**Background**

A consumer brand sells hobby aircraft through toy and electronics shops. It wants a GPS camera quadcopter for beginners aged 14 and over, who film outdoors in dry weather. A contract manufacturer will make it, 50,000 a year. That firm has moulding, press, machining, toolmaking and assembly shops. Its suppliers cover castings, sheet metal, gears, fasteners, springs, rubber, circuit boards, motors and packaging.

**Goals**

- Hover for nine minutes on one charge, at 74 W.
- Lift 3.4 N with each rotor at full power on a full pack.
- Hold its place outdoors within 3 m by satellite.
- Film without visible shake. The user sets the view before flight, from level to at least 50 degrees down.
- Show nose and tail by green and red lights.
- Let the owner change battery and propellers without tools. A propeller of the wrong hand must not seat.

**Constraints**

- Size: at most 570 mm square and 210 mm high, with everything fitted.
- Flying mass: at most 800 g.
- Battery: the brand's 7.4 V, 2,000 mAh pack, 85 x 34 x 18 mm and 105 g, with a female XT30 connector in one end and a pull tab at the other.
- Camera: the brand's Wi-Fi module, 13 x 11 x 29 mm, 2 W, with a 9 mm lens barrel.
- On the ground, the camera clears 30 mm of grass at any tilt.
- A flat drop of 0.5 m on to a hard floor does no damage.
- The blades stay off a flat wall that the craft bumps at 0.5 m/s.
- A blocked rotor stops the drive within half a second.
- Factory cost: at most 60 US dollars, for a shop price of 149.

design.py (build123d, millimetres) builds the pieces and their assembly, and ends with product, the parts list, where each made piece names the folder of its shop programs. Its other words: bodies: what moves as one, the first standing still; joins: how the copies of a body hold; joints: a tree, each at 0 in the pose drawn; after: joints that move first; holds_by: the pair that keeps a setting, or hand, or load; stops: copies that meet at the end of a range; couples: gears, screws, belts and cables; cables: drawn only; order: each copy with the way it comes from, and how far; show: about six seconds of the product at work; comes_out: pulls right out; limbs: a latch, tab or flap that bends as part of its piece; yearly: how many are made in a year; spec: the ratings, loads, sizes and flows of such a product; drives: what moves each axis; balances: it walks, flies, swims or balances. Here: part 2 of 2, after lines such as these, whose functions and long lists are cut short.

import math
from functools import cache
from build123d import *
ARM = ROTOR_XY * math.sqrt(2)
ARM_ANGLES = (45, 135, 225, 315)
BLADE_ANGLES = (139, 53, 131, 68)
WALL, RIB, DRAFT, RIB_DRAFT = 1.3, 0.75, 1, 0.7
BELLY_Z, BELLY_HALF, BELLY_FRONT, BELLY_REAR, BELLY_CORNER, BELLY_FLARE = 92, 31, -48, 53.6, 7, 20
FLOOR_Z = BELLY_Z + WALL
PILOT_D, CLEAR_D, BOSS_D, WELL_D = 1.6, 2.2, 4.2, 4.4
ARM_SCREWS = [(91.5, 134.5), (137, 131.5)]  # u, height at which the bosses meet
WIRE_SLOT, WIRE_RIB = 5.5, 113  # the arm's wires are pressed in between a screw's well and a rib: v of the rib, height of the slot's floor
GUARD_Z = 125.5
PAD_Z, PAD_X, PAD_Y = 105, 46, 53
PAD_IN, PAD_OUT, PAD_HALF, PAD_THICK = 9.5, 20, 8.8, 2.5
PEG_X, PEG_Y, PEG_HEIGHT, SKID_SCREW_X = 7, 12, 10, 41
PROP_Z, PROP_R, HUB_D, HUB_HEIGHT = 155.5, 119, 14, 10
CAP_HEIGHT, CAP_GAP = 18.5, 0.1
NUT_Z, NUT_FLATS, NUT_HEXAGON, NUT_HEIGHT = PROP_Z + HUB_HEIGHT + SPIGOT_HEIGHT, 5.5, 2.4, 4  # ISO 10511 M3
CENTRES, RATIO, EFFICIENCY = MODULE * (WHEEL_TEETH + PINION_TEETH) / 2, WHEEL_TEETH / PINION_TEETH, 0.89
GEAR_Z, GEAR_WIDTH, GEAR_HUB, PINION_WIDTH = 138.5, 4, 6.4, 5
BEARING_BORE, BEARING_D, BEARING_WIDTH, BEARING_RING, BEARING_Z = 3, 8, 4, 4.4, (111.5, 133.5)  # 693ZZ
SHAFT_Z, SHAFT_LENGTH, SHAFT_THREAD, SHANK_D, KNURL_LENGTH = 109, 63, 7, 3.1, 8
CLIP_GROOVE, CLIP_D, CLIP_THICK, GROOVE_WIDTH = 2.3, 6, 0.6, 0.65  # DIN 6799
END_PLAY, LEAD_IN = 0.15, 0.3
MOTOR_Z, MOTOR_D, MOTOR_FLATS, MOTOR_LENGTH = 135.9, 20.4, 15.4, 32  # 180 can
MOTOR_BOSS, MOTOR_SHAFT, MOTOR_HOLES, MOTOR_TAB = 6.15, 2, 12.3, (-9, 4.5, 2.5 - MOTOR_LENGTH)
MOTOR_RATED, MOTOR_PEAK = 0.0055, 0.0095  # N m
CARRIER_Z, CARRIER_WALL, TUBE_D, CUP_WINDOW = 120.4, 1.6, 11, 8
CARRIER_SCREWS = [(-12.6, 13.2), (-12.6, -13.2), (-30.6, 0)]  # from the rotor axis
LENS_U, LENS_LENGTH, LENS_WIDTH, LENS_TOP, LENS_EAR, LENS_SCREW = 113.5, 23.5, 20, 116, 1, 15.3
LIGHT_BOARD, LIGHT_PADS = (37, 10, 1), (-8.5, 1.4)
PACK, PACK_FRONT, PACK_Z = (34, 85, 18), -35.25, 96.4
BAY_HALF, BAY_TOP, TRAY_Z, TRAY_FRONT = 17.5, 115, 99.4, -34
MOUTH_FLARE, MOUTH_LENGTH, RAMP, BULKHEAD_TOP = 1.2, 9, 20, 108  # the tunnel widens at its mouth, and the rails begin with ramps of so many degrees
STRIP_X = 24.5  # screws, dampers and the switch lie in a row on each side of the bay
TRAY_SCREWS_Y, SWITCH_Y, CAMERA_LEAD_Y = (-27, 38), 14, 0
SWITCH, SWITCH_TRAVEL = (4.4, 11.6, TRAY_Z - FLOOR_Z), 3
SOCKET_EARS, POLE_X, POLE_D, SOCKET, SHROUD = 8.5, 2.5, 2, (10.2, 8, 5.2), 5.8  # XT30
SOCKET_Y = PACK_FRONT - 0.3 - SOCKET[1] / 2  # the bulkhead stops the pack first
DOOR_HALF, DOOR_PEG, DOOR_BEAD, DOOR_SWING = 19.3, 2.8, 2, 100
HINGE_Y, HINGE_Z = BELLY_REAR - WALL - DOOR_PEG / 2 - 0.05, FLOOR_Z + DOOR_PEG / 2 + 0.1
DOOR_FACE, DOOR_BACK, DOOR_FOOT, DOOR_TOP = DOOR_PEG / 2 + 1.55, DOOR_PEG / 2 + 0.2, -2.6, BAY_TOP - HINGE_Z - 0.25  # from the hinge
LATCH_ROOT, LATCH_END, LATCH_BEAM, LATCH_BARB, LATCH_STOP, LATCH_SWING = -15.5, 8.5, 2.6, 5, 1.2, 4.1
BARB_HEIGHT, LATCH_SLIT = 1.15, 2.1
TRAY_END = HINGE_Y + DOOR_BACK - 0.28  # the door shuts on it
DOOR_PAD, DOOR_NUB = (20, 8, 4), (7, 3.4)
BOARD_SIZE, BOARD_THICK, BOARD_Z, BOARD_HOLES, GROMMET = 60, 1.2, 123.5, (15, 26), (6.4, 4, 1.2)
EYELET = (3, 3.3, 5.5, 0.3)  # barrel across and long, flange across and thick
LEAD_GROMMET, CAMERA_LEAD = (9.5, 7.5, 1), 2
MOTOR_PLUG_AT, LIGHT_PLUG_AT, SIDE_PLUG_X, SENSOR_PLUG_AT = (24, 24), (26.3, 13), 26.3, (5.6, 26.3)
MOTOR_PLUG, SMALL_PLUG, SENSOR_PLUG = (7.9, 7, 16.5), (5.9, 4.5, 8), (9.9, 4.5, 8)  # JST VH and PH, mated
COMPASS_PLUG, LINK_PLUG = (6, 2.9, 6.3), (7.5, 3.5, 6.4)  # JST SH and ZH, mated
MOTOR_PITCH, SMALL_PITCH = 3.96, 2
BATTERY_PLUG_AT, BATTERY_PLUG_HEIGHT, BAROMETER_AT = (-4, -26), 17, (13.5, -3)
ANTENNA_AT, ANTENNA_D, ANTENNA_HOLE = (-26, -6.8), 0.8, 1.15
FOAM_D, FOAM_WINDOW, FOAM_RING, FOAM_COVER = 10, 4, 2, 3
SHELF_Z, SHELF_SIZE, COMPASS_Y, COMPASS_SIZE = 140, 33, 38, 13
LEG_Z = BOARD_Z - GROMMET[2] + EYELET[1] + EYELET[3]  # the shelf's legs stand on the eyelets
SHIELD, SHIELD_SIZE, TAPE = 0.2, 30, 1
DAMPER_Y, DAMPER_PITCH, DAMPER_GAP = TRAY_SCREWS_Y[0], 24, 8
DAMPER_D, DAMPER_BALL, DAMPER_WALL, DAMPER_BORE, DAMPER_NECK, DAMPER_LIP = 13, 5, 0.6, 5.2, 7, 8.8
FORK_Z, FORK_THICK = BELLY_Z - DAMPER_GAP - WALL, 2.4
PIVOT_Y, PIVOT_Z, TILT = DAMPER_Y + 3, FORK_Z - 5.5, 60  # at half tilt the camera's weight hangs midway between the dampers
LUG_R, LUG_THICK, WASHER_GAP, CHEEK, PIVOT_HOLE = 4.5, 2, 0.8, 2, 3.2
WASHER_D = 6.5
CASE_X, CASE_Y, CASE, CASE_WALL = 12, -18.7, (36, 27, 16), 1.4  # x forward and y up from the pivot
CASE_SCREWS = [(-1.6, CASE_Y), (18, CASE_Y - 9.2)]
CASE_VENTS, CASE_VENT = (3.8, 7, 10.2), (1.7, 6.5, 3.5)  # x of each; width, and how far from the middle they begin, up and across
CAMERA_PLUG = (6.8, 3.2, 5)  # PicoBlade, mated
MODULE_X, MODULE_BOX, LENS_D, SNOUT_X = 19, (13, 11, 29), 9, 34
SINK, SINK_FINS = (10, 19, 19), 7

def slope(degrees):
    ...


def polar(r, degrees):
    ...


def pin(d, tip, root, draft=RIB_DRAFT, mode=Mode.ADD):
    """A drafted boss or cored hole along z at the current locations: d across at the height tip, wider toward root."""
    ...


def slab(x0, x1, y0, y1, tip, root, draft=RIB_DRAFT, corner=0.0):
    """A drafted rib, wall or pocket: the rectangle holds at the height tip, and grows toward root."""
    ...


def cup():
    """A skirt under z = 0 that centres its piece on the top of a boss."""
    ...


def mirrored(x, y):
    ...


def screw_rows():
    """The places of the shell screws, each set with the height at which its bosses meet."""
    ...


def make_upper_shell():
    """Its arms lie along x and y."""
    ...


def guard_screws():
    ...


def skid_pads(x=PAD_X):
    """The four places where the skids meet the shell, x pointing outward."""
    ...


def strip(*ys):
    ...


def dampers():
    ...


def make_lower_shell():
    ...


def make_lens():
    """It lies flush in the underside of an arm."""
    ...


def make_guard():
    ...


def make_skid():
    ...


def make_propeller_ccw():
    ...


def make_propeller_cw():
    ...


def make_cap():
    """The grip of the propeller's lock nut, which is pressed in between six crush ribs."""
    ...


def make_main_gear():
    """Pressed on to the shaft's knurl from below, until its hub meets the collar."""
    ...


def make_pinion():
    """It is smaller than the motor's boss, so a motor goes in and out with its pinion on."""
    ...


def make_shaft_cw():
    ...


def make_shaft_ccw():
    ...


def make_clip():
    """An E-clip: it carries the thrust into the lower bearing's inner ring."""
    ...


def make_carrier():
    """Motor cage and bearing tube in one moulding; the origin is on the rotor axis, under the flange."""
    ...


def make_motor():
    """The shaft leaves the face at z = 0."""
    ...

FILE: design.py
def make_armature():
    seat = GEAR_Z - 0.5 - MOTOR_Z
    with BuildPart() as armature:
        pin(MOTOR_SHAFT, seat + PINION_WIDTH, -MOTOR_LENGTH - 1, 0)
        pin(MOTOR_SHAFT + 0.03, seat + PINION_WIDTH - 0.3, seat + 0.4, 0)  # knurled for the pinion
        pin(13, -4.6, -21, 0)
        pin(5, -21, -MOTOR_LENGTH + 3.6, 0)
    return armature.part


def ring(bore, d, length):
    with BuildPart() as part:
        pin(d, 0, length, 0)
        pin(bore, -1, length + 1, 0, Mode.SUBTRACT)
    return part.part


def make_bearing_inner():
    return ring(BEARING_BORE, BEARING_RING, BEARING_WIDTH)


def make_bearing_outer():
    with BuildPart() as outer:
        add(ring(BEARING_RING + 0.06, BEARING_D, BEARING_WIDTH))
        with Locations((0, 0, 0), (0, 0, BEARING_WIDTH)):  # the shields lie back
            Cylinder(BEARING_D / 2 - 0.8, 0.4, mode=Mode.SUBTRACT)
    return outer.part


def screw(length, d=2, head=(3.8, 1.63), point=(1.6, 0.2)):
    """A pan-head screw with a cross recess; it bears on z = 0."""
    r, (across, high) = d / 2, head
    with BuildPart() as part:
        with BuildSketch(Plane.XZ):
            Polygon((0, -length), (point[1], -length), (r, point[0] - length), (r, 0), (across / 2, 0), (across / 2, 0.55 * high), (1.25 * r, high), (0, high), align=None)
        revolve(axis=Axis.Z)
        with Locations((0, 0, high)):
            Box(d, 0.22 * d, high, mode=Mode.SUBTRACT)
            Box(0.22 * d, d, high, mode=Mode.SUBTRACT)
    return part.part


def make_lock_nut():
    with BuildPart() as nut:
        with BuildSketch():
            RegularPolygon(NUT_FLATS / 2, 6, major_radius=False)
        extrude(amount=NUT_HEXAGON)
        pin(4.6, NUT_HEIGHT, NUT_HEXAGON, 10)
        pin(3, -1, 5, 0, Mode.SUBTRACT)
    return nut.part


# ================================================================ battery bay
def tray_tunnel(wall, tip):
    return slab(-BAY_HALF - wall, BAY_HALF + wall, TRAY_FRONT, TRAY_END, tip, 0)


def tray_mouth(wall, tip):
    """The flared mouth of the tunnel: its room, or with a wall its outside."""
    half, beyond, rate = BAY_HALF + wall, 0 if wall == WALL else 1, MOUTH_FLARE / MOUTH_LENGTH
    start, rear, wide = TRAY_END - MOUTH_LENGTH - 1, TRAY_END + beyond, half + MOUTH_FLARE + beyond * rate
    with BuildPart() as mouth:
        with BuildSketch(Plane.XY.offset(tip)):
            Polygon((rate - half, start), (half - rate, start), (wide, rear), (-wide, rear), align=None)
        extrude(amount=tip + beyond, dir=(0, 0, -1), taper=-RIB_DRAFT)
    return mouth.part


def board_posts():
    return GridLocations(2 * BOARD_HOLES[0], 2 * BOARD_HOLES[1], 2, 2)


def make_tray():
    """Roofs the battery, carries the main board, and traps the door's pegs and the switch."""
    roof, post = BAY_TOP - TRAY_Z, BOARD_Z - GROMMET[2] - TRAY_Z
    ears = [(s, y - 3.5, y + 3.5) for s in (1, -1) for y in TRAY_SCREWS_Y[:1]] + [(s, TRAY_SCREWS_Y[1] - 3.5, HINGE_Y + 1.1) for s in (1, -1)] + [(1, SWITCH_Y - 6, SWITCH_Y - 1.5)]
    free = DOOR_PEG / 2 + 0.2
    keepers = [(HINGE_Y - 2, HINGE_Y + 0.9, HINGE_Z + free), (HINGE_Y - free - 1.5, HINGE_Y - free, FLOOR_Z + 0.1)]
    skirt = cup()
    with BuildPart() as tray:
        add(tray_tunnel(WALL, roof + WALL))
        add(tray_mouth(WALL, roof + WALL))
        add([slab(s * BAY_HALF, s * (STRIP_X + 3.5), y0, y1, WALL, 0, corner=1) for s, y0, y1 in ears])
        with strip(*TRAY_SCREWS_Y):
            add(skirt)
        add([slab(s * (DOOR_HALF + 1.4), s * (DOOR_HALF + 4), y0, y1, z - TRAY_Z, 0.5) for s in (1, -1) for y0, y1, z in keepers])
        add([slab(-BAY_HALF, BAY_HALF, -60, 60, roof, -1), tray_mouth(0, roof)], mode=Mode.SUBTRACT)
        add(slab(-BAY_HALF + 1, BAY_HALF - 1, HINGE_Y - 2.5, 60, roof - 1, roof + 3, corner=1), mode=Mode.SUBTRACT)  # room for the latch
        with Locations((0, -12), (0, 12), (0, 36)):
            add(slab(-9, 9, -8, 8, roof - 1, roof + 3, corner=3), mode=Mode.SUBTRACT)
        with board_posts():
            pin(BOSS_D + 0.4, post, roof + 1)
            pin(PILOT_D - 0.1, roof + 1.2, post + 1, mode=Mode.SUBTRACT)
        with strip(*TRAY_SCREWS_Y):
            pin(CLEAR_D, -1, 3, 0, Mode.SUBTRACT)
    return tray.part


def make_door():
    """The origin is on the hinge; y points out of the craft."""
    beam, bead = DOOR_TOP - LATCH_BEAM, DOOR_FACE + DOOR_BEAD
    with BuildPart() as relief:  # its face: thick only along the latch, with a thumb nub
        with BuildSketch(Plane.YZ):
            Polygon((0, DOOR_FOOT - 1), (DOOR_FACE, DOOR_FOOT - 1), (DOOR_FACE, beam - 11), (bead, beam - 6), (bead, DOOR_TOP + 1), (0, DOOR_TOP + 1), align=None)
        extrude(amount=DOOR_HALF + 1, both=True)
        with BuildSketch(Plane.XY.offset(beam - 0.4)), Locations((0, DOOR_FACE)):
            Ellipse(*DOOR_NUB)
        extrude(amount=LATCH_BEAM + 1)
    with BuildPart() as door:
        with BuildSketch(Plane.XZ.offset(-DOOR_BACK)) as plate:
            with Locations((0, DOOR_FOOT)):
                Rectangle(2 * DOOR_HALF, DOOR_TOP - DOOR_FOOT, align=(Align.CENTER, Align.MIN))
            fillet(plate.vertices().group_by(Axis.Y)[-1], 2)
            with Locations((LATCH_ROOT, beam)):  # a slit frees the latch's beam
                Rectangle(LATCH_END + 1.2 - LATCH_ROOT, LATCH_SLIT, align=(Align.MIN, Align.MAX), mode=Mode.SUBTRACT)
            with Locations((0, beam - LATCH_STOP)):  # the thumb's force ends on this stop
                Rectangle(2, 2, align=(Align.MAX, Align.MAX))
            with Locations((LATCH_END, beam)):
                Rectangle(1.2, LATCH_BEAM + 1, align=Align.MIN, mode=Mode.SUBTRACT)
        extrude(amount=DOOR_NUB[1] + 2, dir=(0, 1, 0), taper=RIB_DRAFT)
        add(relief.part, mode=Mode.INTERSECT)
        with BuildSketch(Plane.XZ.offset(-DOOR_BACK)), Locations((LATCH_ROOT - 1.6, DOOR_TOP)):  # a rib behind the beam and its root
            Rectangle(LATCH_END - LATCH_ROOT + 1.6, LATCH_BEAM, align=(Align.MIN, Align.MAX))
            Rectangle(1.6, 10, align=(Align.MIN, Align.MAX))
        extrude(amount=2.2)
        with BuildSketch(Plane.YZ):
            Circle(DOOR_PEG / 2)
            Rectangle(DOOR_BACK + 0.1, DOOR_PEG, align=(Align.MIN, Align.CENTER))
        extrude(amount=DOOR_HALF, both=True)
        Cylinder(DOOR_PEG / 2, 2 * DOOR_HALF + 9, rotation=(0, 90, 0))
        with BuildSketch(Plane.YZ.offset(LATCH_END)), Locations((DOOR_BACK, DOOR_TOP)):  # the barb, with its lead-in
            Polygon((-2.2, -LATCH_BEAM), (0.2, -LATCH_BEAM), (0.2, BARB_HEIGHT), (-0.25, BARB_HEIGHT), (-2.2, -0.1), align=None)
        extrude(amount=-LATCH_BARB)
    return door.part


def plate(x, y, thick, corner=1.0):
    with BuildPart() as part:
        with BuildSketch():
            RectangleRounded(x, y, corner)
        extrude(amount=thick)
    return part.part


def make_door_pad():
    return plate(*DOOR_PAD)


def socket_nose(grow=0.0):
    """XT30: two cut corners key it."""
    with BuildSketch(Plane.XZ) as nose:
        Rectangle(SOCKET[0] - 1.6 + 2 * grow, SOCKET[2] - 1.4 + 2 * grow)
        chamfer(nose.vertices().group_by(Axis.X)[0], 1)
    return nose.sketch


def make_pack():
    """The origin is under the middle of its front face, where the female half of its XT30 lies sunk, with shrouded sleeves."""
    middle = TRAY_Z + SOCKET[2] / 2 - PACK_Z
    with BuildPart() as pack:
        Box(*PACK, align=(Align.CENTER, Align.MIN, Align.MIN))
        fillet(pack.edges().filter_by(Axis.Y) + pack.edges().group_by(Axis.Y)[0], 2)
        with Locations((0, 0, middle)):
            Box(SOCKET[0] + 0.6, 2 * SHROUD, SOCKET[2] + 0.6, mode=Mode.SUBTRACT)
        extrude(Pos(0, SHROUD, middle) * socket_nose(), SHROUD - 0.3, dir=(0, -1, 0))
        with mirrored(POLE_X, 0), Locations((0, 0, middle)):
            Cylinder(POLE_D / 2, 2 * SHROUD, rotation=(90, 0, 0), mode=Mode.SUBTRACT)
        with Locations((11.5, PACK[1], PACK[2] - 2.6)):  # balance socket
            Box(7.5, 8, 2.6, mode=Mode.SUBTRACT)
        with Locations((0, PACK[1], 1)):  # its pull tab lies folded in a recess
            Box(13, 2.4, PACK[2], align=(Align.CENTER, Align.CENTER, Align.MIN), mode=Mode.SUBTRACT)
            Box(12, 0.4, PACK[2] - 4, align=(Align.CENTER, Align.MAX, Align.MIN))
    return pack.part


def make_socket():
    """The male half of an XT30: two pins in a shroud."""
    face, middle = SOCKET[1] / 2, SOCKET[2] / 2
    with BuildPart() as socket:
        with Locations((0, -face)):
            Box(SOCKET[0], SOCKET[1] + SHROUD, SOCKET[2], align=(Align.CENTER, Align.MIN, Align.MIN))
        chamfer(socket.edges().group_by(Axis.Y)[-1], LEAD_IN)
        extrude(Pos(0, face, middle) * socket_nose(0.1), SHROUD, dir=(0, 1, 0), mode=Mode.SUBTRACT)
        with mirrored(POLE_X, face + 2.5), Locations((0, 0, middle)):
            Cylinder(POLE_D / 2, 5, rotation=(90, 0, 0))
        with BuildSketch():
            SlotCenterToCenter(2 * SOCKET_EARS, 5)
        extrude(amount=2)
        with mirrored(SOCKET_EARS, 0):
            pin(CLEAR_D, -1, 3, 0, Mode.SUBTRACT)
        with mirrored(POLE_X, -2):  # solder cups
            pin(2, SOCKET[2], SOCKET[2] + 2, 0)
    return socket.part


def make_battery_plug():
    """An upright XT30 header on the board with the female plug of the battery's leads in it, drawn as one"""
    with BuildPart() as mated:
        with BuildSketch() as plan:
            Rectangle(SOCKET[0], SOCKET[2])
            chamfer(plan.vertices().group_by(Axis.X)[0], 1.3)
        extrude(amount=BATTERY_PLUG_HEIGHT)
        with mirrored(POLE_X, 0):  # solder cups
            pin(2.8, BATTERY_PLUG_HEIGHT, BATTERY_PLUG_HEIGHT + 3.5, 0)
    return mated.part


def make_switch():
    with BuildPart() as switch:
        Box(*SWITCH, align=(Align.CENTER, Align.CENTER, Align.MIN))
        with Locations((0, 0, 2)):
            Box(3.1, 5 + SWITCH_TRAVEL, 2.1, mode=Mode.SUBTRACT)
        Box(2.1, 2.6 + SWITCH_TRAVEL, 3, mode=Mode.SUBTRACT)
        with Locations((0, 0.5, SWITCH[2]), (0, 3.5, SWITCH[2])):
            Box(1, 0.4, 4)
    return switch.part


def make_slider():
    with BuildPart() as slider:
        with Locations((0, 0, 2)):
            Box(3, 5, 2)
        Box(2, 2.5, 5.5, align=(Align.CENTER, Align.CENTER, Align.CENTER))
        with Locations((0, 0, -2.5)):
            Box(2, 2.5, 2)
    return slider.part


# ================================================================ boards and sensors
def make_main_board():
    with BuildPart() as board:
        add(plate(BOARD_SIZE, BOARD_SIZE, BOARD_THICK, 2))
        with board_posts():
            pin(GROMMET[1], -1, 3, 0, Mode.SUBTRACT)
        with Locations(ANTENNA_AT):
            pin(ANTENNA_HOLE, -1, 3, 0, Mode.SUBTRACT)
    return board.part


def make_light_board():
    with BuildPart() as board:
        add(plate(*LIGHT_BOARD, 2))
        with mirrored(LENS_SCREW, 0):
            pin(CLEAR_D, -1, 3, 0, Mode.SUBTRACT)
    return board.part


def make_compass_board():
    return plate(COMPASS_SIZE, COMPASS_SIZE, 1)


def make_grommet(sizes=GROMMET, panel=BOARD_THICK, bore=EYELET[0]):
    d, neck, lip = sizes
    with BuildPart() as grommet:
        pin(d, -lip, 0, 0)
        pin(neck, 0, panel, 0)
        pin(d, panel, panel + lip, 0)
        pin(bore, -2, 4, 0, Mode.SUBTRACT)
    return grommet.part


def make_eyelet():
    """The screw clamps it on the post, and it squeezes the grommet's lips by an eighth."""
    d, length, flange, thick = EYELET
    with BuildPart() as eyelet:
        pin(d, 0, length, 0)
        pin(flange, length, length + thick, 0)
        pin(CLEAR_D, -1, 5, 0, Mode.SUBTRACT)
    return eyelet.part


def plug(size):
    """A header with its keyed plug in it, drawn as one"""
    with BuildPart() as part:
        Box(*size, align=(Align.CENTER, Align.CENTER, Align.MIN))
        with Locations((0, size[1] / 2, size[2] * 0.65)):
            Box(size[0] * 0.4, 1.2, size[2] * 0.5)
    return part.part


def make_antenna():
    """Soldered through the board."""
    tail = -BOARD_THICK - 0.8
    with BuildPart() as wire:
        with BuildLine(Plane.XZ):
            FilletPolyline((0, tail), (0, 8), (-22, 8), radius=2.5)
        with BuildSketch(Plane.XY.offset(tail)):
            Circle(ANTENNA_D / 2)
        sweep()
    return wire.part


def make_sensor_ring():
    """Foam tape round the barometer, and higher than it: no glue comes near its port."""
    return ring(FOAM_WINDOW, FOAM_D, FOAM_RING)


def make_sensor_foam():
    """Open-cell foam without glue, which lies on the ring."""
    with BuildPart() as foam:
        pin(FOAM_D, 0, FOAM_COVER, 0)
    return foam.part


def make_shelf():
    """It stands over the main board on four hollow legs, under the board's own screws, so that the upper shell carries no wire."""
    foot, (x, y), nest = LEG_Z - SHELF_Z, BOARD_HOLES, COMPASS_SIZE + 0.3
    with BuildPart() as shelf:
        with BuildSketch():
            RectangleRounded(SHELF_SIZE, SHELF_SIZE, 2)
            with GridLocations(2 * x, 1, 2, 1):
                SlotCenterToCenter(2 * y, WELL_D + 3, 90)
            Rectangle(5, COMPASS_Y, align=(Align.CENTER, Align.MIN))
            with Locations((0, COMPASS_Y)):
                RectangleRounded(nest + 2, nest + 2, 2)
        extrude(amount=WALL)
        with BuildSketch(Plane.XY.offset(WALL)):  # a rim round the shield
            RectangleRounded(SHELF_SIZE, SHELF_SIZE, 2)
            RectangleRounded(SHIELD_SIZE + 0.6, SHIELD_SIZE + 0.6, 1, mode=Mode.SUBTRACT)
        extrude(amount=1.2)
        with BuildSketch(Plane.XY.offset(WALL)), Locations((0, COMPASS_Y)):  # and one that squares the compass to the craft
            RectangleRounded(nest + 2, nest + 2, 2)
            RectangleRounded(nest, nest, 1, mode=Mode.SUBTRACT)
        extrude(amount=TAPE + 0.8)
        with board_posts():
            pin(WELL_D + 2, foot, 0.5)
            pin(WELL_D, foot + WALL, WALL + 1, mode=Mode.SUBTRACT)
            pin(CLEAR_D, foot - 1, foot + 3, 0, Mode.SUBTRACT)
    return shelf.part


def make_shield():
    return plate(SHIELD_SIZE, SHIELD_SIZE, SHIELD, 2)


def make_gps_tape():
    return plate(20, 20, TAPE)


def make_compass_tape():
    return plate(9, 9, TAPE)


def make_gps():
    """Receiver under its can, board, and a 25 mm ceramic patch."""
    with BuildPart() as gps:
        for size, z, thick in ((21, 0, 2.5), (28, 2.5, 1), (25, 3.5, 4)):
            with BuildSketch(Plane.XY.offset(z)):
                RectangleRounded(size, size, 1.5)
            extrude(amount=thick)
        with Locations((1.7, 0)):
            pin(2.2, 7.5, 8, 0)
        with Locations((-SENSOR_PLUG_AT[0], 14, 1.35)):  # its JST SH socket, with the lead's plug in it
            Box(COMPASS_PLUG[0], 6, 2.4)
    return gps.part


# ================================================================ camera
def damper_hollow():
    with BuildPart() as hollow:
        with BuildSketch(Plane.XZ), Locations((0, WALL + DAMPER_GAP / 2)):
            SlotOverall(DAMPER_D - 2 * DAMPER_WALL, DAMPER_BALL - 2 * DAMPER_WALL)
            Rectangle(DAMPER_BORE, 2 * DAMPER_GAP)
            split(bisect_by=Plane.YZ)
        revolve(axis=Axis.Z)
    return hollow.part


def make_damper():
    """A hollow ball of 30 Shore A with a barbed neck at each end. It gives 0.14 N/mm along and 0.12 across: the camera hangs at about 23 Hz, a third of the rotors' speed."""
    middle, neck, lip = WALL + DAMPER_GAP / 2, DAMPER_NECK / 2, DAMPER_LIP / 2
    end = [(0, -2), (neck - 0.3, -2), (lip, -0.6), (lip, 0), (neck, 0), (neck, WALL), (lip - 0.2, WALL), (lip - 0.2, WALL + 0.8), (neck, WALL + 1)]
    with BuildPart() as damper:
        with BuildSketch(Plane.XZ):
            with Locations((0, middle)):
                SlotOverall(DAMPER_D, DAMPER_BALL)
            split(bisect_by=Plane.YZ)
            Polygon(end + [(r, 2 * middle - z) for r, z in end[::-1]], align=None)
        revolve(axis=Axis.Z)
        add(damper_hollow(), mode=Mode.SUBTRACT)
    return damper.part


def make_fork():
    """The origin is under its plate, over the pivot."""
    drop, middle = PIVOT_Z - FORK_Z, DAMPER_Y - PIVOT_Y
    seats = [(sx * STRIP_X, middle + sy * DAMPER_PITCH / 2) for sx in (1, -1) for sy in (1, -1)]
    with BuildPart() as fork:
        with BuildSketch():
            RectangleRounded(14, 20, 3)
            for end in seats[:2]:
                SlotCenterPoint((0, middle), end, 6)
        extrude(amount=FORK_THICK)
        with Locations(seats):  # seats for the dampers
            pin(DAMPER_NECK + 4.4, 0, WALL, 0)
            pin(DAMPER_NECK + 4.6, WALL, FORK_THICK + 1, 30, Mode.SUBTRACT)
            pin(DAMPER_NECK, -1, 3, 0, Mode.SUBTRACT)
            pin(DAMPER_NECK, WALL - LEAD_IN, WALL + 0.1, 45, Mode.SUBTRACT)
        with BuildSketch(Plane.YZ):
            with BuildLine():
                arc = CenterArc((0, drop), LUG_R, 182, 176)
                Polyline(arc @ 1, (LUG_R + 0.2, 0.5), (-LUG_R - 0.2, 0.5), arc @ 0)
            make_face()
        outline = extrude(amount=10, both=True, mode=Mode.PRIVATE)
        for x, thick in ((-LUG_THICK - WASHER_GAP, -CHEEK), (LUG_THICK, CHEEK)):  # the cheeks have their sizes at the pivot
            lean = math.copysign((LUG_R + 1) * slope(0.6), thick)
            add(slab(x + lean, x + thick - lean, -6, 6, drop - LUG_R - 1, 1, 0.6) & outline)
        with Locations(Plane.YZ * Pos(0, drop)):
            pin(PIVOT_HOLE, -10, 10, 0, Mode.SUBTRACT)
    return fork.part


def make_friction_washer():
    """Silicone of 30 Shore A, drawn free: the pivot screw squeezes it by a fifth, and the tilt slips long before the dampers let go."""
    return ring(PIVOT_HOLE, WASHER_D, 1)


def case_body(inset):
    with BuildPart() as body:
        with BuildSketch(), Locations((CASE_X, CASE_Y)):
            RectangleRounded(CASE[0] - 2 * inset, CASE[1] - 2 * inset, 8 - inset)
        extrude(amount=CASE[2] - inset, taper=1.5)
        fillet(body.edges().group_by(Axis.Z)[-1], 3.5 - inset)
        with BuildSketch(), Locations((0, CASE_Y)):  # the snout round the lens
            Polygon((22, 0), (SNOUT_X - inset * 1.3, 0), (SNOUT_X - inset * 1.3 - 0.4, 6.4 - inset), (SNOUT_X - 1.4 - inset, 7.2 - inset), (22, 8.4 - inset), align=None)
        revolve(axis=Axis((0, CASE_Y, 0), (1, 0, 0)), revolution_arc=180)
    return body.part


def case_vents():
    """Slots round the top and bottom edges, over the heat sink."""
    width, up, across = CASE_VENT
    return [slab(x - width / 2, x + width / 2, CASE_Y + s * up, CASE_Y + s * CASE[1], across, CASE[2] + 1, corner=0.6) for x in CASE_VENTS for s in (1, -1)]


@cache
def case_half():
    stop = FORK_Z - PIVOT_Z
    x, y = MODULE_BOX[0] / 2 + 0.15, MODULE_BOX[1] / 2 + 0.15
    nest = slab(-x - 1.1, x + 1.1, -y - 1.1, y + 1.1, SINK[2] / 2 + 0.3, CASE[2] - 1) - slab(-x, x, -y, y, CASE[2], 9)
    with BuildPart() as half:
        add(case_body(0))
        with BuildSketch():  # the lug: its two corners meet the fork's plate at the ends of the tilt
            Circle(LUG_R)
            Polygon((0, LUG_R), (stop - 1, stop), (stop, stop), (stop + 1, -6), (1 - LUG_R, -8.2), polar(stop * math.sqrt(2), 135 + TILT), polar(LUG_R, 140), align=None)
        extrude(amount=LUG_THICK)
        add(case_body(CASE_WALL), mode=Mode.SUBTRACT)
        add(case_vents(), mode=Mode.SUBTRACT)
        add(Pos(MODULE_X, CASE_Y) * nest & case_body(0.5))
        pin(PIVOT_HOLE, -1, 3, 0, Mode.SUBTRACT)
        with Locations((SNOUT_X, CASE_Y)):
            Cylinder(LENS_D / 2 + 0.1, 8, rotation=(0, 90, 0), mode=Mode.SUBTRACT)
    return half.part


def case_bosses(d):
    """The bosses of the two screws, tied by ribs to the wall and to the module's nest."""
    (x0, y0), (x1, y1) = CASE_SCREWS
    ribs = [slab(x0 - 6, x0, y0 - 0.45, y0 + 0.45, 1, CASE[2]), slab(x1 - 0.45, x1 + 0.45, y1 - 6, y1, 1, CASE[2]), slab(x1 - 1.6, x1 + 1.6, y1, y1 + 3, SINK[2] / 2 + 0.6, CASE[2])]
    with BuildPart() as bosses:
        with Locations(CASE_SCREWS):
            pin(d, 0, CASE[2])
        add(ribs)
        add(case_body(0.5), mode=Mode.INTERSECT)
    return bosses.solids()


def make_case_left():
    with BuildPart() as case:
        add(case_half())
        add(case_bosses(WELL_D + 2))
        with Locations(CASE_SCREWS):
            pin(WELL_D, CASE_WALL, CASE[2] + 1, mode=Mode.SUBTRACT)
            pin(CLEAR_D, -1, 3, 0, Mode.SUBTRACT)
        with Locations((MODULE_X, CASE_Y, CASE[2])):  # for the lead's plug
            Box(CAMERA_PLUG[0] + 0.8, CAMERA_PLUG[1] + 0.8, 4, mode=Mode.SUBTRACT)
    return case.part


def make_case_right():
    with BuildPart() as case:
        add(case_half())
        add(case_bosses(BOSS_D - 0.2))
        mirror(about=Plane.XY, mode=Mode.REPLACE)
        with Locations(CASE_SCREWS):
            pin(PILOT_D - 0.1, -8, 1, mode=Mode.SUBTRACT)
        with Locations((MODULE_X, CASE_Y, -CASE[2])):  # for a microSD card
            Box(11.6, 1.6, 4, mode=Mode.SUBTRACT)
    return case.part


def make_camera_module():
    with BuildPart() as module:
        Box(*MODULE_BOX)
        with Locations((0, 0, (MODULE_BOX[2] + CAMERA_PLUG[2]) / 2)):  # its socket, with the lead's plug in it
            Box(*CAMERA_PLUG)
        with Locations(Plane.YZ):
            pin(LENS_D, 0, SNOUT_X - MODULE_X, 0)
            pin(LENS_D - 3, SNOUT_X - MODULE_X - 0.6, SNOUT_X - MODULE_X + 0.1, 45, Mode.SUBTRACT)
    return module.part


def make_heat_sink():
    """Its base is stuck on the back of the camera module, at x = 0; the air rises between its fins."""
    depth, high, wide = SINK
    pitch = (wide - 0.8) / (SINK_FINS - 1)
    with BuildPart() as sink:
        Box(1.5, high, wide, align=(Align.MAX, Align.CENTER, Align.CENTER))
        with Locations([(0, 0, pitch * (k - (SINK_FINS - 1) / 2)) for k in range(SINK_FINS)]):
            Box(depth, high, 0.8, align=(Align.MAX, Align.CENTER, Align.CENTER))
    return sink.part


# ================================================================ where things stand
ARMS = [Rot(0, 0, a) for a in ARM_ANGLES]
PODS = [arm * Pos(ARM, 0) for arm in ARMS]
MOTORS = [pod * Pos(-CENTRES, 0, MOTOR_Z) for pod in PODS]
ROTORS = [pod * Rot(0, 0, blade - a) for pod, a, blade in zip(PODS, ARM_ANGLES, BLADE_ANGLES)]
LIGHTS = [arm * Pos(LENS_U, 0, LENS_TOP) for arm in ARMS]
QUARTERS = ((1, 1), (-1, 1), (-1, -1), (1, -1))
BOARD_TOP = BOARD_Z + BOARD_THICK
DECK = SHELF_Z + WALL
DOOR = Pos(0, HINGE_Y, HINGE_Z)
CAMERA = Plane((0, PIVOT_Y, PIVOT_Z), x_dir=(0, -1, 0), z_dir=(-1, 0, 0)).location
UPWARD = Rot(180, 0, 0)  # a screw driven from below


def at(places, z):
    return [Pos(0, 0, z) * place for place in places.locations]


def spot(place, *xyz):
    return [round(c, 3) for c in (place * Pos(*xyz)).position]


def lead(d, colour, points, start, end, last="frame"):
    """A wire through points, with the ways in which it leaves and arrives; a fourth item of a point is its way there."""
    ps = [Vector(*p[:3]) for p in points]
    ways = [Vector(start)] + [(p - a).normalized() + (b - p).normalized() for a, p, b in zip(ps, ps[1:], ps[2:])] + [Vector(end)]
    ways = [Vector(p[3]) if len(p) > 3 else way for p, way in zip(points, ways)]
    bodies = ["frame"] * (len(ps) - 1) + [last]
    return {"d": d, "finish": f"{colour} rubber", "through": [[body, list(p), list(way.normalized())] for body, p, way in zip(bodies, ps, ways)]}

def harness():
    up, down, leads = (0, 0, 1), (0, 0, -1), []
    top, slot = BOARD_TOP + SMALL_PLUG[2], (WELL_D / 2 + 1.2 + WIRE_SLOT) / 2
    (inner, _), (outer, _) = ARM_SCREWS
    for arm, pod, (sx, sy) in zip(ARMS, PODS, QUARTERS):
        outward, hand = Vector(spot(arm, 1, 0, 0)), sx * sy
        for s, colour in ((1, "red"), (-1, "blue")):
            v = -s * hand
            start = (sx * (MOTOR_PLUG_AT[0] + s * MOTOR_PITCH / 2), sy * MOTOR_PLUG_AT[1], BOARD_TOP + MOTOR_PLUG[2])
            way = [(41 + 1.4 * s, 2, 147.8, 0), (54, 2.8, 141.5, -0.85), (70, 4, 128.5, -0.6), (inner, slot, 123, -0.1), (LENS_U, slot, 122.3, -0.02), (outer, slot, 116.5, -0.85)]
            end = spot(pod, MOTOR_TAB[0] - CENTRES - 1.5, v * MOTOR_TAB[1], MOTOR_Z + MOTOR_TAB[2] + 0.5)
            points = [(*spot(arm, u, v * w, z), outward + (0, 0, fall)) for u, w, z, fall in way]
            leads.append(lead(1.8, colour, [start, *points, end], up, outward + (0, 0, -0.7)))
        for s, colour in ((1, "white"), (-1, "black")):
            start = (sx * LIGHT_PLUG_AT[0], sy * (LIGHT_PLUG_AT[1] + s * SMALL_PITCH / 2), top)
            way = [(34 + s, 9 - s * 0.7, 137.5), (48, 9 - s * 0.6, 132.5), (68, 7.2 - s * 0.4, 122.5 + s * 0.4), (inner - 6, slot, 120 + s * 0.5), (inner + 1, slot, 120 + s * 0.5), (LENS_U + LIGHT_PADS[0] - 4, 1.8 - s * 1.4, 121.2)]
            end = spot(arm, LENS_U + LIGHT_PADS[0], hand * s * LIGHT_PADS[1], LENS_TOP + LIGHT_BOARD[2])
            leads.append(lead(0.9, colour, [start, *[spot(arm, u, -hand * w, z) for u, w, z in way], end], up, down))
    x, y = BATTERY_PLUG_AT
    cups = BOARD_TOP + BATTERY_PLUG_HEIGHT + 1.8
    for s, colour in ((1, "red"), (-1, "black")):
        pole = s * POLE_X
        leads.append(lead(3, colour, [(pole, SOCKET_Y - 2, TRAY_Z + SOCKET[2] + 2), (x + pole, SOCKET_Y - 2, cups - 13, up), (x + pole, y - 1.4, cups)], up, (0, 1, 0)))
    for s in (1, -1):
        y = s * SMALL_PITCH / 2
        leads.append(lead(0.9, "yellow", [(SIDE_PLUG_X, y, top), (SIDE_PLUG_X + 4, y, top + 4), (SIDE_PLUG_X + 8, y + 0.5, top, (0, 0.2, -1)), (31, y + 11, 115), (STRIP_X, SWITCH_Y + 2 + 1.5 * s, TRAY_Z + 2)], up, down))
    y, z = CAMERA_LEAD_Y, BOARD_TOP + LINK_PLUG[2]
    inside = [(-SIDE_PLUG_X, 0, z), (-SIDE_PLUG_X - 7, 0, z + 7, (-1, 0, 0)), (-SIDE_PLUG_X - 14, 0, z, down), (-32, y, 113), (-STRIP_X, y, 97, down), (-STRIP_X, y, 87, down)]
    slack = [(-28, -7, 68), (-34, -25, 58.5), (-31, -39.5, 58), spot(CAMERA, MODULE_X, CASE_Y, MODULE_BOX[2] / 2 + CAMERA_PLUG[2])]
    leads.append(lead(CAMERA_LEAD, "black", inside + slack, up, (1, 0, 0), "camera"))
    x, y = SENSOR_PLUG_AT  # the leads of GPS and compass rise beside the shelf's tongue
    gps, compass = DECK + SHIELD + TAPE + 1.35, DECK + TAPE + 2.5
    leads.append(lead(1.6, "grey", [(-x, y, top), (-x, y, gps - 7, up), (-x, 17, gps)], up, (0, -1, 0)))
    leads.append(lead(1.6, "grey", [(x, y, BOARD_TOP + COMPASS_PLUG[2]), (x - 0.6, y - 1.2, compass - 6.5, (-0.2, 0, 1)), (2, COMPASS_Y - COMPASS_SIZE / 2 + 0.5, compass)], up, (0, 1, 0)))
    return leads


if __name__ == "__main__":
    guard, skid, lens, cap, carrier = make_guard(), make_skid(), make_lens(), make_cap(), make_carrier()
    clockwise, anticlockwise = make_propeller_cw(), make_propeller_ccw()
    shaft_cw, shaft_ccw = make_shaft_cw(), make_shaft_ccw()
    gear, pinion, clip, nut = make_main_gear(), make_pinion(), make_clip(), make_lock_nut()
    motor, armature, inner, outer = make_motor(), make_armature(), make_bearing_inner(), make_bearing_outer()
    light_board, grommet, eyelet, damper = make_light_board(), make_grommet(), make_eyelet(), make_damper()
    motor_plug, small_plug = plug(MOTOR_PLUG), plug(SMALL_PLUG)
    short, long, board_screw, motor_screw = screw(6), screw(8), screw(10), screw(4, 2, (4, 1.6), (0.24, 0.75))
    lamp = Pos(0, 0, LIGHT_BOARD[2]) * UPWARD  # the diodes face down
    across = Pos(0, PIVOT_Y, PIVOT_Z) * Rot(0, -90, 0)
    assembly = Compound(children=[
        Location() * make_lower_shell(),  # Lower shell-1
        ARMS[0] * make_upper_shell(),  # Upper shell-1
        *[place * UPWARD * long for places, z in screw_rows() for place in at(places, z - WALL)],  # Shell screw
        *[Rot(0, 0, a) * skid for a in (0, 180)],  # Skid
        *[place * UPWARD * long for place in at(skid_pads(SKID_SCREW_X), PAD_Z - PAD_THICK)],  # Skid screw
        *[pod * Pos(0, 0, GUARD_Z) * guard for pod in PODS],  # Guard
        *[place * UPWARD * short for place in at(guard_screws(), GUARD_Z - WALL)],  # Guard screw
        *[pod * Pos(0, 0, CARRIER_Z) * carrier for pod in PODS],  # Carrier
        *[pod * Pos(u, v, CARRIER_Z + CARRIER_WALL) * long for pod in PODS for u, v in CARRIER_SCREWS],  # Carrier screw
        *[place * motor for place in MOTORS],  # Motor
        *[place * armature for place in MOTORS],  # Motor armature
        *[place * Pos(0, s * MOTOR_HOLES / 2, CARRIER_WALL) * motor_screw for place in MOTORS for s in (1, -1)],  # Motor screw
        *[pod * Pos(-CENTRES, 0, GEAR_Z - 0.5 + PINION_WIDTH) * UPWARD * pinion for pod in PODS],  # Pinion
        *[pod * Pos(0, 0, z) * outer for pod in PODS for z in BEARING_Z],  # Bearing outer ring
        *[pod * Pos(0, 0, z) * inner for pod in PODS for z in BEARING_Z],  # Bearing inner ring
        *[rotor * Pos(0, 0, SHAFT_Z) * shaft_cw for rotor in ROTORS[0::2]],  # Clockwise shaft
        *[rotor * Pos(0, 0, SHAFT_Z) * shaft_ccw for rotor in ROTORS[1::2]],  # Anticlockwise shaft
        *[pod * Pos(0, 0, GEAR_Z) * gear for pod in PODS],  # Main gear
        *[pod * Pos(0, 0, BEARING_Z[0] - CLIP_THICK) * Rot(0, 0, 180) * clip for pod in PODS],  # Clip
        *[rotor * Pos(0, 0, PROP_Z) * clockwise for rotor in ROTORS[0::2]],  # Clockwise propeller
        *[rotor * Pos(0, 0, PROP_Z) * anticlockwise for rotor in ROTORS[1::2]],  # Anticlockwise propeller
        *[rotor * Pos(0, 0, PROP_Z + HUB_HEIGHT + CAP_GAP) * cap for rotor in ROTORS],  # Cap
        *[rotor * Pos(0, 0, NUT_Z) * nut for rotor in ROTORS],  # Cap nut
        *[place * lens for place in LIGHTS],  # Lens
        *[place * lamp * light_board for place in LIGHTS[:2]],  # Red light board
        *[place * lamp * light_board for place in LIGHTS[2:]],  # Green light board
        *[place * Pos(s * LENS_SCREW, 0, LIGHT_BOARD[2]) * short for place in LIGHTS for s in (1, -1)],  # Light screw
        Pos(0, 0, TRAY_Z) * make_tray(),  # Battery tray-1
        *[place * short for place in at(strip(*TRAY_SCREWS_Y), TRAY_Z + WALL)],  # Tray screw
        DOOR * make_door(),  # Battery door-1
        DOOR * Pos(0, DOOR_BACK, 11) * Rot(90, 0, 0) * make_door_pad(),  # Door pad-1
        Pos(0, PACK_FRONT, PACK_Z) * make_pack(),  # Battery-1
        Pos(0, SOCKET_Y, TRAY_Z) * make_socket(),  # Battery socket-1
        *[place * short for place in at(mirrored(SOCKET_EARS, SOCKET_Y), TRAY_Z + 2)],  # Socket screw
        Pos(STRIP_X, SWITCH_Y, FLOOR_Z) * make_switch(),  # Power switch-1
        Pos(STRIP_X, SWITCH_Y - SWITCH_TRAVEL / 2, FLOOR_Z) * make_slider(),  # Switch slider-1
        Pos(0, 0, BOARD_Z) * make_main_board(),  # Main board-1
        *[place * grommet for place in at(board_posts(), BOARD_Z)],  # Grommet
        *[place * eyelet for place in at(board_posts(), BOARD_Z - GROMMET[2])],  # Eyelet
        *[place * board_screw for place in at(board_posts(), LEG_Z + WALL)],  # Board screw
        Pos(*BATTERY_PLUG_AT, BOARD_TOP) * make_battery_plug(),  # Battery plug-1
        *[Pos(sx * MOTOR_PLUG_AT[0], sy * MOTOR_PLUG_AT[1], BOARD_TOP) * Rot(0, 0, 90 + 90 * sy) * motor_plug for sx, sy in QUARTERS],  # Motor plug
        *[Pos(sx * LIGHT_PLUG_AT[0], sy * LIGHT_PLUG_AT[1], BOARD_TOP) * Rot(0, 0, -90 * sx) * small_plug for sx, sy in QUARTERS],  # Light plug
        Pos(SIDE_PLUG_X, 0, BOARD_TOP) * Rot(0, 0, -90) * small_plug,  # Switch plug-1
        Pos(-SIDE_PLUG_X, 0, BOARD_TOP) * Rot(0, 0, 90) * plug(LINK_PLUG),  # Camera plug-1
        Pos(-SENSOR_PLUG_AT[0], SENSOR_PLUG_AT[1], BOARD_TOP) * plug(SENSOR_PLUG),  # GPS plug-1
        Pos(*SENSOR_PLUG_AT, BOARD_TOP) * plug(COMPASS_PLUG),  # Compass plug-1
        Pos(*ANTENNA_AT, BOARD_TOP) * make_antenna(),  # Radio antenna-1
        Pos(*BAROMETER_AT, BOARD_TOP) * make_sensor_ring(),  # Barometer ring-1
        Pos(*BAROMETER_AT, BOARD_TOP + FOAM_RING) * make_sensor_foam(),  # Barometer foam-1
        Pos(0, 0, SHELF_Z) * make_shelf(),  # Antenna shelf-1
        Pos(0, 0, DECK) * make_shield(),  # Shield-1
        Pos(0, 0, DECK + SHIELD) * make_gps_tape(),  # GPS tape-1
        Pos(0, 0, DECK + SHIELD + TAPE) * make_gps(),  # GPS module-1
        Pos(0, COMPASS_Y, DECK) * make_compass_tape(),  # Compass tape-1
        Pos(0, COMPASS_Y, DECK + TAPE) * make_compass_board(),  # Compass board-1
        *[place * damper for place in at(dampers(), FORK_Z)],  # Damper
        Pos(-STRIP_X, CAMERA_LEAD_Y, BELLY_Z) * make_grommet(LEAD_GROMMET, WALL, CAMERA_LEAD),  # Lead grommet-1
        Pos(0, PIVOT_Y, FORK_Z) * make_fork(),  # Camera fork-1
        across * Pos(0, 0, LUG_THICK - 0.1) * make_friction_washer(),  # Friction washer-1
        across * Pos(0, 0, LUG_THICK + WASHER_GAP + CHEEK) * screw(14, 3, (5.6, 2.4), (0.3, 1.2)),  # Pivot screw-1
        across * Pos(0, 0, -LUG_THICK - CHEEK) * UPWARD * nut,  # Pivot nut-1
        CAMERA * make_case_left(),  # Camera case left-1
        CAMERA * make_case_right(),  # Camera case right-1
        CAMERA * Pos(MODULE_X, CASE_Y) * make_camera_module(),  # Camera module-1
        CAMERA * Pos(MODULE_X - MODULE_BOX[0] / 2, CASE_Y) * make_heat_sink(),  # Heat sink-1
        *[CAMERA * Pos(x, y, CASE_WALL) * long for x, y in CASE_SCREWS],  # Case screw
    ])


# ================================================================ the product
def copies(name, count, first=1):
    return [f"{name}-{k}" for k in range(first, first + count)]


def made(folder, material, finish, **more):
    return {"folder": folder, "material": material, "finish": finish, **more}


def bought(name, finish, grams, **more):
    return {"bought": name, "finish": finish, "grams": grams, **more}


def put(names, way=None, travel=60, **more):
    step = {"put": [names] if isinstance(names, str) else names, **more}
    return {**step, "from": list(way), "travel": travel} if way else step


UP, DOWN, FOUR = (0, 0, 1), (0, 0, -1), (1, 2, 3, 4)
WHITE, BLACK = "#f3f3f0 plastic", "black plastic"
PROPELLERS = ["Clockwise propeller-1", "Anticlockwise propeller-1", "Clockwise propeller-2", "Anticlockwise propeller-2"]
SHAFTS = [name.replace("propeller", "shaft") for name in PROPELLERS]
LIGHT_BOARDS = copies("Red light board", 2) + copies("Green light board", 2)
PLUGS = copies("Motor plug", 4) + copies("Light plug", 4) + [f"{name} plug-1" for name in ("Battery", "Switch", "Camera", "GPS", "Compass")]
SHAFT_THREADS = [{"male": True, "d": 3, "pitch": 0.5, "from": [0, 0, SHAFT_LENGTH], "to": [0, 0, SHAFT_LENGTH - SHAFT_THREAD]}]
MOTOR = "brushed DC motor, vented 180 can, 7.4 V 35 W, 46,000 rpm free, with suppression capacitors and knurled 2 mm shaft"
BEARING = "ball bearing 693ZZ 3x8x4"
SLIDE_SWITCH = "slide switch 12 V 2 A with detent"
TURNS = 720


def drive_steps(k):
    rings = lambda n: [f"Bearing outer ring-{n}", f"Bearing inner ring-{n}"]
    return {"group": f"drive {k}", "steps": [
        put(f"Carrier-{k}"), put(rings(2 * k), UP, 10),
        {"group": f"motor {k}", "steps": [put([f"Motor-{k}", f"Motor armature-{k}"]), put(f"Pinion-{k}", UP, 10)]},
        put(f"@motor {k}", DOWN, 45), put(copies("Motor screw", 2, 2 * k - 1), UP, 10),
        {"group": f"spindle {k}", "steps": [put(SHAFTS[k - 1]), put(f"Main gear-{k}", DOWN, 50)]},
        put(f"@spindle {k}", UP, 45),  # a sleeve anvil comes up through the empty lower seat and backs the upper bearing's inner ring
        put(rings(2 * k - 1), DOWN, 10),  # a flat punch bears on both rings; the shaft's collar and the carrier's flange are backed
        put(f"Clip-{k}", spot(ARMS[k - 1], 1, 0, 0), 10)]}


def cap_steps(k):
    return {"group": f"cap {k}", "steps": [put(f"Cap-{k}"), put(f"Cap nut-{k}", DOWN, 10)]}


product = {
    "name": "GPS camera quadcopter",
    "yearly": 50000,
    "balances": True,
    "pieces": {
        "Lower shell": made("lower_shell", "ABS", WHITE),
        "Upper shell": made("upper_shell", "ABS", WHITE),
        "Skid": made("skid", "PC", WHITE),
        "Guard": made("guard", "PP", WHITE),
        "Clockwise propeller": made("propeller_cw", "PA6-GF30", WHITE),
        "Anticlockwise propeller": made("propeller_ccw", "PA6-GF30", WHITE),
        "Cap": made("cap", "ABS", "#d4d6d9 plastic"),
        "Lens": made("lens", "PC", "clear"),
        "Carrier": made("carrier", "PA6-GF30", BLACK),
        "Main gear": made("main_gear", "acetal (POM)", "white plastic"),
        "Pinion": made("pinion", "brass C360", "brass"),
        "Clockwise shaft": made("shaft_cw", "stainless steel 420", "stainless steel", threads=SHAFT_THREADS),
        "Anticlockwise shaft": made("shaft_ccw", "stainless steel 420", "stainless steel", threads=SHAFT_THREADS),
        "Battery tray": made("tray", "ABS", "dark grey plastic"),
        "Battery door": made("door", "ABS", WHITE),
        "Door pad": made("door_pad", "foam", "black foam"),
        "Antenna shelf": made("shelf", "ABS", "dark grey plastic"),
        "Shield": made("shield", "copper", "copper"),
        "GPS tape": made("gps_tape", "foam", "grey foam"),
        "Compass tape": made("compass_tape", "foam", "grey foam"),
        "Barometer ring": made("barometer_ring", "foam", "grey foam"),
        "Barometer foam": made("barometer_foam", "foam", "black foam"),
        "Main board": made("main_board", "FR4", "green"),
        "Compass board": made("compass_board", "FR4", "green"),
        "Red light board": made("light_board_red", "FR4", "white"),
        "Green light board": made("light_board_green", "FR4", "white"),
        "Damper": made("damper", "silicone", "grey rubber"),
        "Camera fork": made("camera_fork", "ABS", WHITE),
        "Friction washer": made("friction_washer", "silicone", "black rubber"),
        "Camera case left": made("case_left", "ABS", WHITE),
        "Camera case right": made("case_right", "ABS", WHITE),
        "Motor": bought(MOTOR, "zinc steel", 22, material="steel", threads=[{"male": False, "d": 2, "pitch": 0.4, "from": [0, s * MOTOR_HOLES / 2, 0], "to": [0, s * MOTOR_HOLES / 2, -3.5]} for s in (1, -1)]),
        "Motor armature": bought(MOTOR, "steel", 11, material="steel"),
        "Bearing outer ring": bought(BEARING, "steel", 0.6, material="steel"),
        "Bearing inner ring": bought(BEARING, "steel", 0.2, material="steel"),
        "Clip": {"bought": f"DIN6799 {CLIP_GROOVE}"},
        "Battery": bought("lithium polymer battery pack 2S 7.4 V 2000 mAh 25C, cased, with pull tab, protection circuit, thermistor, keyed two-pole female XT30 plug and balance socket", "dark grey plastic", 105, material="plastic"),
        "Battery socket": bought("keyed two-pole male XT30 panel socket 30 A", "yellow plastic", 1.5, material="plastic"),
        "Battery plug": bought("keyed two-pole XT30 board header with plug, 30 A", "yellow plastic", 2, material="plastic"),
        "Power switch": bought(SLIDE_SWITCH, "steel", 0.6, material="steel"),
        "Switch slider": bought(SLIDE_SWITCH, BLACK, 0.1, material="plastic"),
        "Grommet": bought("silicone grommet with a 3 mm bore, for a 4 mm hole", "blue rubber", 0.1, material="silicone"),
        "Eyelet": bought("flanged grommet eyelet, 3 mm", "brass", 0.1, material="brass"),
        "Lead grommet": bought("split grommet that grips a 2 mm lead, for a 7.5 mm hole", "black rubber", 0.2, material="rubber"),
        "Motor plug": bought("JST VH 2-pin header with plug, 10 A", "white plastic", 1, material="plastic"),
        **{name: bought("JST PH 2-pin header with plug, 2 A", "white plastic", 0.2, material="plastic") for name in ("Light plug", "Switch plug")},
        "GPS plug": bought("JST PH 4-pin header with plug, 2 A", "white plastic", 0.4, material="plastic"),
        "Compass plug": bought("JST SH 4-pin header with plug, 1 A", "white plastic", 0.15, material="plastic"),
        "Camera plug": bought("JST ZH 4-pin header with plug, 1 A", "white plastic", 0.2, material="plastic"),
        "Radio antenna": bought("2.4 GHz quarter-wave wire antenna", "copper", 0.1, material="copper"),
        "GPS module": bought("GPS receiver module 3.3 V 0.15 W with 25 mm ceramic patch antenna", "#c9a887 plastic", 12, material="ceramic"),
        "Camera module": bought("Wi-Fi camera module 1080p, 7.4 V 2 W, with lens, microSD slot, serial port and PicoBlade 4-pin socket and plug", BLACK, 9, material="plastic"),
        "Heat sink": bought("finned aluminium heat sink 19 x 19 x 10 with thermal tape", "aluminium", 3.9, material="aluminium"),
        **{f"{name} screw": {"bought": "TAPPING 2x8"} for name in ("Shell", "Skid", "Carrier", "Case")},
        **{f"{name} screw": {"bought": "TAPPING 2x6"} for name in ("Guard", "Light", "Tray", "Socket")},
        "Board screw": {"bought": "TAPPING 2x10"},
        "Pivot screw": {"bought": "ISO7045 M3x14"},
        **{f"{name} nut": {"bought": "ISO10511 M3"} for name in ("Cap", "Pivot")},
        "Motor screw": {"bought": "ISO7045 M2x4"},
    },
    "bodies": {
        "frame": ["Lower shell-1"],
        **{f"rotor {k}": [PROPELLERS[k - 1], SHAFTS[k - 1], *copies("Bearing inner ring", 2, 2 * k - 1), *[f"{name}-{k}" for name in ("Main gear", "Clip", "Cap", "Cap nut")]] for k in FOUR},
        **{f"armature {k}": [f"Motor armature-{k}", f"Pinion-{k}"] for k in FOUR},
        "camera": ["Camera case left-1", "Camera case right-1", "Camera module-1", "Heat sink-1", *copies("Case screw", 2)],
        "door": ["Battery door-1", "Door pad-1"],
        "battery": ["Battery-1"],
        "slider": ["Switch slider-1"],
    },
    "joins": [
        *[[f"Pinion-{k}", f"Motor armature-{k}", "press"] for k in FOUR],  # on a knurl
        *[[f"Main gear-{k}", SHAFTS[k - 1], "press"] for k in FOUR],  # on a knurl, against the collar
        *[[f"Bearing outer ring-{n}", f"Carrier-{(n + 1) // 2}", "press"] for n in range(1, 9)],  # on crush ribs; clip and gear keep them on their shoulders
        *[[f"Bearing inner ring-{n}", SHAFTS[(n - 1) // 2], "press"] for n in range(1, 9)],
        *[[f"Cap nut-{k}", f"Cap-{k}", "press"] for k in FOUR],  # on crush ribs
        *[[f"Motor screw-{n}", f"Motor-{(n + 1) // 2}", "glue"] for n in range(1, 9)],  # a removable thread lock
        *[[name, "Main board-1", "solder"] for name in PLUGS + ["Radio antenna-1"]],
        # Pad, tapes, foil and heat sink are self-adhesive
        *[[f"{a}-1", f"{b}-1", "glue"] for a, b in (("Door pad", "Battery door"), ("Barometer ring", "Main board"), ("Barometer foam", "Barometer ring"), ("Shield", "Antenna shelf"), ("GPS tape", "Shield"),
                                                  ("GPS module", "GPS tape"), ("Compass tape", "Antenna shelf"), ("Compass board", "Compass tape"), ("Heat sink", "Camera module"))],
    ],
    "joints": [
        *[{"name": f"rotor {k}", "type": "hinge", "on": "frame", "moves": f"rotor {k}", "at": spot(PODS[k - 1], 0, 0, BEARING_Z[1]), "axis": UP} for k in FOUR],
        *[{"name": f"motor {k}", "type": "hinge", "on": "frame", "moves": f"armature {k}", "at": spot(MOTORS[k - 1], 0, 0, 0), "axis": UP} for k in FOUR],
        {"name": "camera tilt", "type": "hinge", "on": "frame", "moves": "camera", "at": [0, PIVOT_Y, PIVOT_Z], "axis": [1, 0, 0], "range": [0, TILT], "holds_by": ["Friction washer-1", "Camera case left-1"]},
        {"name": "door", "type": "hinge", "on": "frame", "moves": "door", "at": [0, HINGE_Y, HINGE_Z], "axis": [-1, 0, 0], "range": [0, DOOR_SWING], "after": {"latch": LATCH_SWING}, "holds_by": ["Battery door-1", "Lower shell-1"]},
        # The door's pad and the grip of the plug hold the pack home.
        {"name": "battery", "type": "slide", "on": "frame", "moves": "battery", "at": [0, 0, PACK_Z + PACK[2] / 2], "axis": [0, 1, 0], "range": [0, 95], "comes_out": True, "after": {"door": DOOR_SWING}},
        {"name": "power switch", "type": "slide", "on": "frame", "moves": "slider", "at": [STRIP_X, SWITCH_Y, FLOOR_Z + 2], "axis": [0, 1, 0], "range": [0, SWITCH_TRAVEL], "holds_by": ["Switch slider-1", "Power switch-1"]},
    ],
    "limbs": [{"name": "latch", "of": "Battery door-1", "box": [[LATCH_ROOT + 0.5, -2, DOOR_TOP - LATCH_BEAM - 0.2], [LATCH_END + 0.5, 8, DOOR_TOP + 2]],
               "at": spot(DOOR, LATCH_ROOT, (DOOR_BACK + DOOR_FACE) / 2, DOOR_TOP - LATCH_BEAM / 2), "axis": [0, 1, 0], "range": [0, LATCH_SWING]}],
    "stops": [
        *[{"joint": "camera tilt", "at": a, "between": ["Camera case left-1", "Camera fork-1"]} for a in (0, TILT)],
        {"joint": "door", "at": 0, "between": ["Battery door-1", "Battery tray-1"]},
        {"joint": "door", "at": DOOR_SWING, "between": ["Battery door-1", "Lower shell-1"]},
        {"joint": "battery", "at": 0, "between": ["Battery-1", "Lower shell-1"]},
        *[{"joint": "power switch", "at": a, "between": ["Switch slider-1", "Power switch-1"]} for a in (0, SWITCH_TRAVEL)],
    ],
    "couples": [{"follows": f"motor {k}", "drive": f"rotor {k}", "ratio": -RATIO, "between": [f"Pinion-{k}", f"Main gear-{k}"]} for k in FOUR],
    # The motor has 0.17 ohm and gives 1.5 mN m/A. Hover, at 3,950 rpm, takes 27 mN m at the rotor, 86% of the rating, and 3.7 A.
    # The peak, at 6.9 A, turns a propeller at 5,600 rpm, where it lifts 3.4 N: four lift twice the weight on a full pack, 1.8 times at 7.4 V and 1.6 times at 7 V.
    "drives": [{"joint": f"rotor {k}", "by": [f"Motor-{k}", f"Motor armature-{k}"], "rated": round(MOTOR_RATED * RATIO * EFFICIENCY, 3), "peak": round(MOTOR_PEAK * RATIO * EFFICIENCY, 3), "speed": 31800} for k in FOUR],
    # VBAT, 7.4 V from the pack and its protection circuit, 10 A in hover and 28 A at most: XT30 socket, two 16 AWG leads, XT30 plug J1, main transistor Q7.
    #   The power switch (J10, a 28 AWG pair) works Q7's gate: switched off, it cuts all that follows, the motors too.
    # VMOT, 7.4 V behind Q7. Motors 1 to 4: low-side switches Q1 to Q4, each with a flyback diode and a 10 mOhm shunt, plugs J2 to J5 (10 A), a 20 AWG pair each.
    #   Four comparators of the controller end each pulse at 6.9 A. A rotor that stays at that limit on a short duty for 0.3 s is blocked, and all motors stop.
    # VSW, 7.4 V, 0.5 A, behind a 1.1 A resettable fuse (F1). Lights, 16 mA each: Q5 (tail) and Q6 (nose), plugs J6 to J9, a 28 AWG pair each.
    #   Camera, 0.3 A: J11, a four-core lead with the serial link for shutter, telemetry and the phone's commands.
    # 3.3 V, 0.1 A, from regulator U5: controller U1, inertial sensor U2, barometer U3, radio U4 with its wire antenna;
    #   GPS module (J12, serial) and compass (J13, I2C), a four-core lead each, on plugs that can't be swapped. There are no brakes, encoders or fans.
    "cables": harness(),
    "order": [
        put("Lower shell-1"),
        {"group": "mount", "steps": [put("Camera fork-1"), put(copies("Damper", 4), UP, 15)]},
        put("@mount", DOWN, 15), put("Lead grommet-1", DOWN, 15),  # the dampers' barbs are drawn through from inside the open shell
        put(["Power switch-1", "Switch slider-1"], UP),
        {"group": "supply", "steps": [put("Battery-1"), put("Battery socket-1", (0, -1, 0), 15)]},
        {"group": "door", "steps": [put("Battery door-1"), put("Door pad-1", (0, -1, 0), 10)]},
        put("@door", path=[[0, -4.55, 0], [0, 0, 60]]),
        put("@supply", UP), put(copies("Socket screw", 2), UP),
        put("Battery tray-1", UP), put(copies("Tray screw", 4), UP),
        put(copies("Lens", 4), UP), put(LIGHT_BOARDS, UP), put(copies("Light screw", 8), UP),
        *[step for k in FOUR for step in (drive_steps(k), put(f"@drive {k}", UP))],
        put(copies("Carrier screw", 12), UP),
        {"group": "controller", "steps": [
            put("Main board-1"), put(PLUGS + ["Radio antenna-1", "Barometer ring-1"], UP, 25), put("Barometer foam-1", UP, 10), put(copies("Grommet", 4), UP, 10), put(copies("Eyelet", 4), UP, 10)]},
        put("@controller", UP),  # all leads are plugged in now, from above
        {"group": "navigation", "steps": [put("Antenna shelf-1"), put(["Shield-1", "Compass tape-1"], UP, 10), put(["GPS tape-1", "Compass board-1"], UP, 10), put("GPS module-1", UP, 10)]},
        put("@navigation", UP), put(copies("Board screw", 4), UP),
        put("Upper shell-1", UP, 80), put(copies("Shell screw", 12), DOWN),
        {"group": "camera", "steps": [
            {"group": "imager", "steps": [put("Camera module-1"), put("Heat sink-1", (0, 1, 0), 15)]},
            put("Camera case right-1"), put("@imager", (-1, 0, 0), 30), put("Camera case left-1", (-1, 0, 0), 25), put(copies("Case screw", 2), (-1, 0, 0), 30), put("Friction washer-1", (-1, 0, 0), 25)]},
        put("@camera", DOWN, 20), put("Pivot screw-1", (-1, 0, 0), 40), put("Pivot nut-1", (1, 0, 0), 20),
        put(copies("Skid", 2), DOWN, 20), put(copies("Skid screw", 4), DOWN, 20),
        *[put(f"Guard-{k}", spot(ARMS[k - 1], 1, 0, 0), 30) for k in FOUR], put(copies("Guard screw", 8), DOWN, 40),
        put(PROPELLERS, UP, 30),
        *[step for k in FOUR for step in (cap_steps(k), put(f"@cap {k}", UP, 15))],  # the collar carries the torque; the lock nut clamps the hub on it
    ],
    "show": [
        {"move": {"camera tilt": 45}, "seconds": 1},
        {"move": {"power switch": SWITCH_TRAVEL}, "seconds": 0.4},
        {"light": True, "seconds": 0.4},
        {"move": {f"rotor {k}": (-1) ** k * TURNS for k in FOUR}, "seconds": 1.5, "steady": True},
        {"move": {f"rotor {k}": (-1) ** k * 4 * TURNS for k in FOUR}, "seconds": 3, "steady": True},
    ],
    "spec": {"size": [512, 512, 184], "grams": 620, "volts": 7.4, "watts": 74, "run_hours": 0.15,
             "loads": [{"on": name, "newtons": 3.4, "way": UP} for name in PROPELLERS]},
}
